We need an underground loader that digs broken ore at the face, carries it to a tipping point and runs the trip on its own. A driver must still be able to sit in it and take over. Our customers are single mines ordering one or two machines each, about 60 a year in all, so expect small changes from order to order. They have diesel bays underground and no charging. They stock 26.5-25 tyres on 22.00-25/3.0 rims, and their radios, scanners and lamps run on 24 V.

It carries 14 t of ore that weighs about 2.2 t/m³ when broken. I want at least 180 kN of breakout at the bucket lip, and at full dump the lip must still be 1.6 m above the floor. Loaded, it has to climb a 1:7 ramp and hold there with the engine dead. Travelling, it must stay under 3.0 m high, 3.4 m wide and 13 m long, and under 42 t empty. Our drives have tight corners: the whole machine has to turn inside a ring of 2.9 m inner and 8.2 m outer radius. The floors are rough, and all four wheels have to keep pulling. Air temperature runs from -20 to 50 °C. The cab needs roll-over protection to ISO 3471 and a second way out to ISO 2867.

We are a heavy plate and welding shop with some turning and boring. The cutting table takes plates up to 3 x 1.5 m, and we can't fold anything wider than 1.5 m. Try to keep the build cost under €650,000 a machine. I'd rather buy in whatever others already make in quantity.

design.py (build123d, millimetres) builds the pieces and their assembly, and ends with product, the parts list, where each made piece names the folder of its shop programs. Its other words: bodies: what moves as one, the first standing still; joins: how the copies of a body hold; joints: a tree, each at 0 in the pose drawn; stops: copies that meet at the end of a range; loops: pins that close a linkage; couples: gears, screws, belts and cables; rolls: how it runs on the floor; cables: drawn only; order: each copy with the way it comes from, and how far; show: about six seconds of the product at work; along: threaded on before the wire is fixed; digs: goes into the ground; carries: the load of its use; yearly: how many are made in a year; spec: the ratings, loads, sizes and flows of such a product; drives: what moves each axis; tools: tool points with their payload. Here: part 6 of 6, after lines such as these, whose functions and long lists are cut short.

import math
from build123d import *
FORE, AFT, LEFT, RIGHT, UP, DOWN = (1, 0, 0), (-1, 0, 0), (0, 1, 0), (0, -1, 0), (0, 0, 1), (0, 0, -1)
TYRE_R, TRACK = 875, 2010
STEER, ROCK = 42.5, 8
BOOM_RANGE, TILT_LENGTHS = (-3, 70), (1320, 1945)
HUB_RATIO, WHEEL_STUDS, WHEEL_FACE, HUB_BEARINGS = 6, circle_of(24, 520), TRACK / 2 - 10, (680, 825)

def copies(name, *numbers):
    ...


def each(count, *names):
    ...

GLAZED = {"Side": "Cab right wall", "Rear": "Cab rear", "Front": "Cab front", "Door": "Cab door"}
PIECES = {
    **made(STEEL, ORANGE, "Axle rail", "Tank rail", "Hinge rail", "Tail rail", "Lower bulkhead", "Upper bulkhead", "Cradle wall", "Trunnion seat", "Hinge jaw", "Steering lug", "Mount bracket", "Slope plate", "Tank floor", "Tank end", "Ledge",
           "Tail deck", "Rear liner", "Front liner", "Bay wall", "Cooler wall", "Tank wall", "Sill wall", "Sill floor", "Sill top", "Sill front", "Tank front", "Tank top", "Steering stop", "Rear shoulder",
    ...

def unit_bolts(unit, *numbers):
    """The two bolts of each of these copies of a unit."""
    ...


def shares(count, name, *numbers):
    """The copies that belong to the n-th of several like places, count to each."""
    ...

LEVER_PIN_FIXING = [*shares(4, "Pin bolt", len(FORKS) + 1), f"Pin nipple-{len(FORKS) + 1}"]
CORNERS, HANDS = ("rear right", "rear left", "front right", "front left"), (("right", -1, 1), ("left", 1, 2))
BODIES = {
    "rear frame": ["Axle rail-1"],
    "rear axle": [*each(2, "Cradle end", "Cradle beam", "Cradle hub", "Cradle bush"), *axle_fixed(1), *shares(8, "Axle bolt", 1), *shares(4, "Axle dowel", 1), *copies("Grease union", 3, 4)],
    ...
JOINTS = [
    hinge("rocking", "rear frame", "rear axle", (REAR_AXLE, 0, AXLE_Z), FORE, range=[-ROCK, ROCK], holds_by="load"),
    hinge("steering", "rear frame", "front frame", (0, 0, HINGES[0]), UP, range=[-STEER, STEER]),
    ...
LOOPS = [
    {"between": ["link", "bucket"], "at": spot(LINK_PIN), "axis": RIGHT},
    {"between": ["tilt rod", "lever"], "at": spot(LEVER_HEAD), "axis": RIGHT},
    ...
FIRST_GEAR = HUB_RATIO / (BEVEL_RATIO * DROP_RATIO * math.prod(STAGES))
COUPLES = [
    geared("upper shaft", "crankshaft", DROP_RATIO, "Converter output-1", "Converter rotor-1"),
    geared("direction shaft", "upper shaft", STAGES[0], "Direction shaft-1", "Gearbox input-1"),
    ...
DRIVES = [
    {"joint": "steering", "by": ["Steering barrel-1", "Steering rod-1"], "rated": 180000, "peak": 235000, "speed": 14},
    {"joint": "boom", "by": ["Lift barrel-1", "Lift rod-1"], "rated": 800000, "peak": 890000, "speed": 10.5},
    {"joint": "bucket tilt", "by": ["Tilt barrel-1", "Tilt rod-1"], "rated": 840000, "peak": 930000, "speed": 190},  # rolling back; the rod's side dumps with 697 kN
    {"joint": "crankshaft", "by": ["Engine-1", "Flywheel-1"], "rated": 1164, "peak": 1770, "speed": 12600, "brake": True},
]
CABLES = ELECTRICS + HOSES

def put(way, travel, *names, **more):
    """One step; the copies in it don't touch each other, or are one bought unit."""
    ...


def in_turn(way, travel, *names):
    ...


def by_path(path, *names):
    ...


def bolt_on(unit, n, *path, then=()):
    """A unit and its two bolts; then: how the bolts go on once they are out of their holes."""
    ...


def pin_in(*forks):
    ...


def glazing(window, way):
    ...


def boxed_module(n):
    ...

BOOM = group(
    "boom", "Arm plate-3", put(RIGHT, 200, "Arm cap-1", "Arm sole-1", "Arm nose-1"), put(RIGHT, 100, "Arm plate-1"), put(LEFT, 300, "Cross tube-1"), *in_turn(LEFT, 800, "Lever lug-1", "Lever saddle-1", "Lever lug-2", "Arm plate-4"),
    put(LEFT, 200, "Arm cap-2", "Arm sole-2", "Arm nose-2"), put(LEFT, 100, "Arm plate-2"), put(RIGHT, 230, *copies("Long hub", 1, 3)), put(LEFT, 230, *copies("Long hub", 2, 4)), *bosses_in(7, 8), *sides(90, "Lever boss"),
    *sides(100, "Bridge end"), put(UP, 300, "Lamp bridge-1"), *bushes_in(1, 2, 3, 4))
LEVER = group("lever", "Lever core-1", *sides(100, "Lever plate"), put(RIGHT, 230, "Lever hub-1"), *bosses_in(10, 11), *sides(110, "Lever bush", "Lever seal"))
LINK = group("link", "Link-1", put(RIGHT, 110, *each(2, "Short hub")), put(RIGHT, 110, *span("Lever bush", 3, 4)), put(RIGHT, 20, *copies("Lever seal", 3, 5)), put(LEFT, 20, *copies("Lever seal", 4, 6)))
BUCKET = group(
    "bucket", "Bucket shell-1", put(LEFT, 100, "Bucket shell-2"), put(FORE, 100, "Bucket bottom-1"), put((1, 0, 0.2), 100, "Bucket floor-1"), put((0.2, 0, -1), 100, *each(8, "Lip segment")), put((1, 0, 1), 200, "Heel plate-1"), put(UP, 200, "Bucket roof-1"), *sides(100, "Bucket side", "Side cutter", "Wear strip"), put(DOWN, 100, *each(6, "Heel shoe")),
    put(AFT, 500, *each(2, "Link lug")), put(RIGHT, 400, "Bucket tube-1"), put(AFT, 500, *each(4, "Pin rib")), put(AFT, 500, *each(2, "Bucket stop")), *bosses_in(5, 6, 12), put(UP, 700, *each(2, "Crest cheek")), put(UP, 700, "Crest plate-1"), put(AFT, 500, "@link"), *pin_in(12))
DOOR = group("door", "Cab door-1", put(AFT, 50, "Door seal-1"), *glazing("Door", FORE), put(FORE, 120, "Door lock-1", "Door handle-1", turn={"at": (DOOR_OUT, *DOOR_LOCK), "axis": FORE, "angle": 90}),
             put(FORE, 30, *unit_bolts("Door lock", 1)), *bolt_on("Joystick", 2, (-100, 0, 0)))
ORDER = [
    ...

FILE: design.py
    *bolt_on("Junction box", 4, (0, 0, 60), (0, -500, 0), then=[(0, 0, 100)]), *bolt_on("Fire release", 2, (0, 0, 60), (-60, 0, 0), (0, -700, 0), then=[(0, 0, 100)]), *bolt_on("Stop receiver", 1, (0, 0, 60), (0, -300, 0), then=[(0, 0, 100)]),
    boxed_module(3), by_path([(0, 0, 60), (-400, 0, 0)], "@module 3"), put(UP, 80, *unit_bolts("Module housing", 3)), *bolt_on("Navigation computer", 1, (0, 0, 60), (100, 0, 0), (0, -400, 0), then=[(0, 0, 120), (60, 0, 0), (0, -400, 0)]),
    *bolt_on("Lamp", 7, (200, 0, 0)), *bolt_on("Lamp", 8, (200, 0, 0)), *glazing("Side", RIGHT), *glazing("Rear", AFT), *glazing("Front", FORE), *in_turn(LEFT, 100, "Escape gasket-1", "Escape pane-1"),
    *bolt_on("Laser scanner", 2, (0, 0, 200)), *bolt_on("Camera", 4, (0, 0, 200)),
    DOOR, by_path([(0, -40, 0), (200, 0, 0)], "@door"), *[put(FORE, 100, f"Door hinge-{n}", f"Door leaf-{n}") for n in (1, 2)], put(FORE, 250, *unit_bolts("Door hinge", 1, 2), *unit_bolts("Door leaf", 1, 2)),
    *[put((1, 0, 0.25), 1600, f"Lift barrel-{n}", f"Lift rod-{n}") for n in (1, 2)], *pin_in(3, 4), put(UP, 400, "Tilt barrel-1", "Tilt rod-1"), *pin_in(9),
    BOOM, put((1, 0, 0.2), 2600, "@boom"), *pin_in(1, 2, 7, 8), *bolt_on("Lamp", 5, (200, 0, 0)), *bolt_on("Lamp", 6, (200, 0, 0)),
    LEVER, put(FORE, 800, "@lever"), put(RIGHT, 390, "Lever pin-1"), put(RIGHT, 50, *LEVER_PIN_FIXING), *pin_in(10), LINK, BUCKET, put(FORE, 1200, "@bucket"), *pin_in(5, 6, 11),
    *[step for n in (1, 2, 3, 4) for way in [(0, 1 - 2 * (n % 2), 0)] for step in (put(way, 700, f"Rim-{n}", f"Tyre-{n}"), put(way, 350, *shares(len(WHEEL_STUDS), "Wheel nut", n)))],
]

WELDS = {  # each plate, and what is welded to it
    "Axle rail-1": ["Tank rail-1", "Tail rail-1", "Cradle wall-1", "Tank floor-1", "Ledge-1", "Rear liner-1", "Rear deck-1", "Arch deck-1", "Hood beam-1"],
    "Axle rail-2": ["Hinge rail-1", "Tail rail-2", "Cradle wall-1", "Tank floor-2", "Ledge-2", "Rear liner-2", "Rear deck-2", "Cab deck-1", "Cab beam-1", "Hood beam-2"],
    "Tank rail-1": ["Lower bulkhead-1", "Upper bulkhead-1", "Cradle wall-2", *copies("Mount bracket", 5, 7), "Front liner-1", "Sill floor-1", "Tank front-1", "Tank top-1", "Arch deck-1", "Tank deck-1", "Suction pipe-1", "Return pipe-1", "Tank baffle-1", "Stop gusset-1", "Lock lug-1"],
    "Hinge rail-1": ["Lower bulkhead-1", "Upper bulkhead-1", "Cradle wall-2", *copies("Mount bracket", 6, 8), "Front liner-2", "Sill floor-2", "Sill top-1", "Sill front-1", "Cab deck-1", "Cab beam-1", "Stop gusset-2"],
    "Tail rail-1": [*copies("Mount bracket", 1, 3), "Slope plate-1", "Tank floor-1", "Tank end-1", "Ledge-1", "Tail deck-1", "Bay wall-1", "Rear deck-1", "Hood beam-1"],
    "Tail rail-2": [*copies("Mount bracket", 2, 4), "Slope plate-1", "Tank floor-2", "Tank end-2", "Ledge-2", "Tail deck-1", "Bay wall-2", "Rear deck-2", "Hood beam-2"],
    "Lower bulkhead-1": [*copies("Hinge jaw", 1, 2)],
    "Upper bulkhead-1": [*copies("Hinge jaw", 3, 4), "Lock lug-1"],
    "Cradle wall-1": ["Trunnion seat-1"],
    "Cradle wall-2": ["Trunnion seat-2", *copies("Steering lug", 1, 2, 3, 4)],
    "Steering lug-5": ["Front bulkhead-1"],
    "Steering lug-6": ["Front bulkhead-1"],
    "Steering lug-7": ["Front bulkhead-1"],
    "Steering lug-8": ["Front bulkhead-1"],
    "Slope plate-1": [*copies("Tank floor", 1, 2), "Tail plate-1", *copies("Bumper quarter", 1, 2)],
    "Tank floor-1": ["Tank boss-6", "Tank end-1", "Bumper side-1", "Rear liner-1"],
    "Tank floor-2": ["Tank boss-7", "Tank end-2", "Bumper side-2", "Rear liner-2"],
    "Tank end-1": ["Ledge-1", "Bumper side-1"],
    "Tank end-2": ["Ledge-2", "Bumper side-2"],
    "Ledge-1": ["Tail deck-1", "Tail plate-1", "Bumper quarter-1", "Bumper side-1", "Rear liner-1", "Bay wall-1", "Cooler wall-1", "Cowl side-1", "Grab rail-1", "Tail box-1", "Tail box end-1", "Tank boss-4"],
    "Ledge-2": ["Tail deck-1", "Tail plate-1", "Bumper quarter-2", "Bumper side-2", "Rear liner-2", "Bay wall-2", "Cooler wall-2", "Cowl side-2", "Tail box-2", "Tail box end-2", "Tank boss-5"],
    "Tail deck-1": ["Tail plate-1", *copies("Cowl side", 1, 2)],
    "Tail plate-1": [*copies("Bumper quarter", 1, 2)],
    "Bumper quarter-1": ["Bumper chine-1", "Bumper side-1"],
    "Bumper quarter-2": ["Bumper chine-2", "Bumper side-2"],
    "Bumper chine-1": ["Bumper side-1"],
    "Bumper chine-2": ["Bumper side-2"],
    "Bumper side-1": ["Rear liner-1", "Cooler wall-1", "Guard ring-1", "Tank boss-1"],
    "Bumper side-2": ["Rear liner-2", "Cooler wall-2", "Guard ring-2", "Tank boss-2"],
    "Rear liner-1": ["Cooler wall-1"],
    "Rear liner-2": ["Cooler wall-2"],
    "Front liner-1": ["Tank wall-1", "Sill floor-1", "Tank top-1"],
    "Front liner-2": ["Sill wall-1", "Sill floor-2", "Sill top-1"],
    "Bay wall-1": ["Cooler wall-1", "Rear shoulder-1", "Rear deck-1", "Shelf-1", "Guard rail-1"],
    "Bay wall-2": ["Cooler wall-2", "Rear shoulder-2", "Rear deck-2", "Shelf-2", "Guard rail-2"],
    "Cooler wall-1": ["Rear shoulder-1"],
    "Cooler wall-2": ["Rear shoulder-2"],
    "Tank wall-1": ["Wear band-1", "Sill floor-1", "Tank front-1", "Tank top-1", "Tank shoulder-1", "Guard ring-3", "Tank boss-3", "Tank baffle-1"],
    "Sill wall-1": ["Step plate-1", "Sill floor-2", "Sill top-1", "Sill front-1"],
    "Sill floor-1": ["Tank front-1", "Tank boss-8", "Tank baffle-1"],
    "Sill floor-2": ["Sill front-1"],
    "Sill top-1": ["Sill front-1"],
    "Sill front-1": ["Steering stop-2", "Stop gusset-2"],
    "Tank front-1": ["Tank top-1", "Steering stop-1", "Stop gusset-1", "Tank shoulder-1", "Tank deck-1"],
    "Rear shoulder-1": ["Arch shoulder-1", "Rear deck-1"],
    "Rear shoulder-2": ["Arch shoulder-2", "Rear deck-2"],
    "Arch shoulder-1": ["Tank shoulder-1", "Arch deck-1"],
    "Arch shoulder-2": ["Cab deck-1"],
    "Tank shoulder-1": ["Tank deck-1", "Tank strip-1"],
    "Hood-1": [*copies("Handle", 1, 2)],
    "Hood-2": [*copies("Handle", 3, 4)],
    "Boom prop-1": [*copies("Prop strip", 1, 2)],
    "Boom prop-2": [*copies("Prop strip", 3, 4)],
    "Rear deck-1": ["Arch deck-1", "Hood beam-1"],
    "Rear deck-2": ["Cab deck-1", "Hood beam-2"],
    "Arch deck-1": ["Tank deck-1"],
    "Cab deck-1": ["Cab beam-1"],
    "Cowl side-1": ["Cowl roof-1", "Hood beam-1", "Shelf-1", "Guard rail-1", "Grab rail-1"],
    "Cowl side-2": ["Cowl roof-1", "Hood beam-2", "Shelf-2", "Guard rail-2"],
    "Cowl roof-1": ["Cowl cap-1", *copies("Hood beam", 1, 2)],
    "Shelf-1": ["Guard rail-1"],
    "Shelf-2": ["Guard rail-2"],
    "Tail box-1": ["Tail box end-1"],
    "Tail box-2": ["Tail box end-2"],
    "Cradle end-1": [*copies("Cradle beam", 1, 2), "Cradle hub-1"],
    "Cradle end-2": [*copies("Cradle beam", 1, 2), "Cradle hub-2"],
    "Outer tower-1": ["Front bulkhead-1", "Front belly-1", "Axle pad-1", "Pin guard-1", "Skid plate-1", "Fender-1", "Fender foot-1", "Boom rest-1", "Wing cheek-1", *copies("Fork boss", 1, 5)],
    "Outer tower-2": ["Front bulkhead-1", "Front belly-1", "Axle pad-2", "Pin guard-2", "Skid plate-2", "Fender-2", "Fender foot-2", "Boom rest-2", "Wing cheek-2", *copies("Fork boss", 4, 8)],
    "Inner tower-1": ["Front bulkhead-1", "Front belly-1", "Axle pad-1", "Boom rest-1", "Tilt wall-1", *copies("Fork boss", 2, 6)],
    "Inner tower-2": ["Front bulkhead-1", "Front belly-1", "Axle pad-2", "Boom rest-2", "Tilt wall-1", *copies("Fork boss", 3, 7)],
    "Front bulkhead-1": [*copies("Hinge plate", 1, 2)],
    "Tilt wall-1": [*copies("Tilt lug", 1, 2)],
    "Tilt lug-1": ["Fork boss-17"],
    "Tilt lug-2": ["Fork boss-18"],
    "Fender-1": ["Fender lip-1", "Fender foot-1", *copies("Wing cheek", 1, 3)],
    "Fender-2": ["Fender lip-2", "Fender foot-2", *copies("Wing cheek", 2, 4)],
    "Wing cheek-1": ["Wing cover-1"],
    "Wing cheek-2": ["Wing cover-2"],
    "Wing cheek-3": ["Wing cover-1"],
    "Wing cheek-4": ["Wing cover-2"],
    "Hinge plate-1": ["Hinge housing-1"],
    "Hinge plate-2": ["Hinge housing-2"],
    "Arm plate-1": ["Arm cap-1", "Arm sole-1", "Arm nose-1", "Cross tube-1", "Bridge end-1", "Fork boss-13", "Long hub-1"],
    "Arm plate-2": ["Arm cap-2", "Arm sole-2", "Arm nose-2", "Cross tube-1", "Bridge end-2", "Fork boss-16", "Long hub-2"],
    "Arm plate-3": ["Arm cap-1", "Arm sole-1", "Arm nose-1", "Cross tube-1", "Fork boss-14", "Long hub-1"],
    "Arm plate-4": ["Arm cap-2", "Arm sole-2", "Arm nose-2", "Cross tube-1", "Fork boss-15", "Long hub-2"],
    "Arm nose-1": ["Long hub-3"],
    "Arm nose-2": ["Long hub-4"],
    "Cross tube-1": [*copies("Lever lug", 1, 2), "Lever saddle-1"],
    "Lever lug-1": ["Lever boss-1"],
    "Lever lug-2": ["Lever boss-2"],
    "Bridge end-1": ["Lamp bridge-1"],
    "Bridge end-2": ["Lamp bridge-1"],
    "Lever plate-1": ["Lever core-1", "Fork boss-19", "Lever boss-3", "Lever hub-1"],
    "Lever plate-2": ["Lever core-1", "Fork boss-20", "Lever boss-4", "Lever hub-1"],
    "Lever core-1": ["Lever hub-1"],
    "Link-1": [*copies("Short hub", 1, 2)],
    "Bucket shell-1": ["Bucket shell-2", "Bucket roof-1", "Bucket bottom-1", "Bucket side-1", *copies("Pin rib", 1, 3), "Link lug-1"],
    "Bucket shell-2": ["Bucket roof-1", "Bucket bottom-1", "Bucket side-2", *copies("Pin rib", 2, 4), "Link lug-2"],
    "Bucket bottom-1": ["Bucket floor-1", *each(2, "Bucket side"), *each(6, "Heel shoe")],
    "Bucket roof-1": [*copies("Bucket side", 1, 2), *copies("Side cutter", 1, 2), *copies("Crest cheek", 1, 2)],
    "Heel plate-1": ["Bucket bottom-1", *each(2, "Bucket shell", "Bucket side")],
    "Bucket floor-1": [*copies("Lip segment", 1, 2, 3, 4, 5, 6, 7, 8), *copies("Bucket side", 1, 2), *copies("Side cutter", 1, 2)],
    "Bucket side-1": ["Side cutter-1", "Wear strip-1"],
    "Bucket side-2": ["Side cutter-2", "Wear strip-2"],
    "Pin rib-1": ["Bucket stop-1", "Fork boss-9"],
    "Pin rib-2": ["Bucket stop-2", "Fork boss-12"],
    "Pin rib-3": ["Bucket stop-1", "Bucket tube-1", "Fork boss-10"],
    "Pin rib-4": ["Bucket stop-2", "Bucket tube-1", "Fork boss-11"],
    "Link lug-1": ["Bucket tube-1", "Lever boss-5"],
    "Link lug-2": ["Bucket tube-1", "Lever boss-6"],
    "Crest cheek-1": ["Crest plate-1"],
    "Crest cheek-2": ["Crest plate-1"],
    "Cab floor-1": ["Cab back-1", "Cab well wall-1", "Cab left wall-1", "Cab front-1"],
    "Cab back-1": ["Cab well wall-1", "Cab shelf-1", "Cab left wall-1"],
    "Cab well wall-1": ["Cab shelf-1", "Cab front-1"],
    "Cab shelf-1": ["Cab right wall-1", "Cab left wall-1", "Cab rear-1", "Cab front-1"],
    "Cab right wall-1": ["Cab rear-1", "Cab front-1", "Cab roof-1"],
    "Cab left wall-1": ["Cab rear-1", "Cab front-1", "Cab roof-1"],
    "Cab rear-1": ["Cab roof-1"],
    "Cab front-1": ["Cab roof-1", "Sensor shelf-1", "Handle-5", *copies("Lamp guard", 1, 2, 3, 4)],
}
JOINS = [
    *[[a, b, "weld"] for a, others in WELDS.items() for b in others],  # MAG fillet and butt welds, tight round the tanks; their beads are left out
    *[[f"Bush-{n}", f"Long hub-{(n + 1) // 2}", "press"] for n in range(1, 9)], *[[f"Lever bush-{n + 2}", f"Short hub-{n}", "press"] for n in (1, 2)],
    *[[f"Lever bush-{n}", "Lever hub-1", "press"] for n in (1, 2)], *[[f"Axle dowel-{n}", f"Axle housing-{(n + 3) // 4}", "press"] for n in range(1, 9)],
    *[[f"{a}-{n}", f"{b}-{n}", "press"] for a, b in (("Cradle bush", "Cradle hub"), ("Hinge bearing cup", "Hinge housing"), ("Hinge bearing cones", "Hinge pin")) for n in (1, 2)],
    *[[f"Pin seal-{n}", f"Long hub-{(n + 1) // 2}", "press"] for n in range(1, 9)], *[[f"Lever seal-{n}", "Lever hub-1" if n <= 2 else f"Short hub-{(n - 1) // 2}", "press"] for n in range(1, 7)],
    *[[f"Hinge seal-{n}", f"Retainer-{n}", "press"] for n in range(1, 5)],
    *[[f"{name}-{n}", f"Hinge {'pin' if n % 2 else 'sleeve'}-{(n + 1) // 2}", kind] for name, kind in (("Hinge cap", "clamp"), ("Hinge spacer", "press")) for n in range(1, 5)],
    *[[f"{window} glazing tape-1", f"{other}-1", "glue"] for window, wall in GLAZED.items() for other in (wall, f"{window} pane")],
    ["Magnet-1", "Hinge end cap-2", "glue"], ["Door seal-1", "Cab door-1", "glue"],
    *[[f"Blanking plug-{n}", "Cab shelf-1", "press"] for n in (1, 2)], ["Harness grommet-1", "Cab well wall-1", "press"], *[[f"Lead grommet-{n}", "Cab front-1", "press"] for n in (1, 2)],
    *[["Escape gasket-1", other, "press"] for other in ("Cab left wall-1", "Escape pane-1")],
    ["Lock bar-1", "Hinge plate-2", "rests"], *[join for n in (1, 2) for join in ([f"Lock pin-{n}", "Lock bar-1", "rests"], [f"Lock clip-{n}", f"Lock pin-{n}", "clamp"], ["Lock bar-2", f"Lock clip-{n}", "rests"])],
]

product = {
    "name": "Autonomous underground mining loader",
    "yearly": 60,
    "pieces": PIECES,
    "bodies": BODIES,
    "joins": JOINS,
    "joints": JOINTS,
    "loops": LOOPS,
    "stops": [*[{"joint": "rocking", "at": s * ROCK, "between": ["Axle housing-1", f"Axle rail-{n}"]} for _, s, n in HANDS], {"joint": "boom", "at": BOOM_RANGE[0], "between": ["Arm plate-1", "Boom rest-1"]},
              {"joint": "door", "at": 0, "between": ["Door seal-1", "Cab front-1"]}, {"joint": "door", "at": 90, "between": ["Door leaf-1", "Door hinge-1"]}],
    "couples": COUPLES,
    "drives": DRIVES,
    "rolls": {"along": FORE, "wheels": [[f"{corner} wheel", f"Tyre-{n}"] for n, corner in enumerate(CORNERS, 1)], "driven_by": "rear right wheel"},
    "tools": [{"on": "Bucket floor-1", "at": (4435, 0, 970), "payload_kg": 14000}],  # the middle of the bucket's load
    "carries": [{"on": ["Bucket floor-1"], "newtons": 137000}],
    "digs": [*each(8, "Lip segment"), "Bucket floor-1", *each(2, "Side cutter")],
    "cables": CABLES,
    "order": ORDER,
    "show": [{"light": True, "seconds": 0.3}] + [
        {"move": {"crankshaft": round(FIRST_GEAR * math.degrees(roll / TYRE_R)), "steering": steer, "boom": boom, "bucket tilt": tilt}, "seconds": seconds} for roll, steer, boom, tilt, seconds in (
            (900, 0, -2.5, -20, 1), (900, 0, -2, 290, 0.8), (0, -30, -2, 290, 1.1), (0, -30, 68, 290, 1.3), (0, -30, 68, -195, 1.3), (0, 0, 0, 0, 1.3))],
    "spec": {"grams": 38100000, "size": [11485, 3055, 2620], "volts": 24, "celsius": [-20, 50], "use": "vehicle"},
}
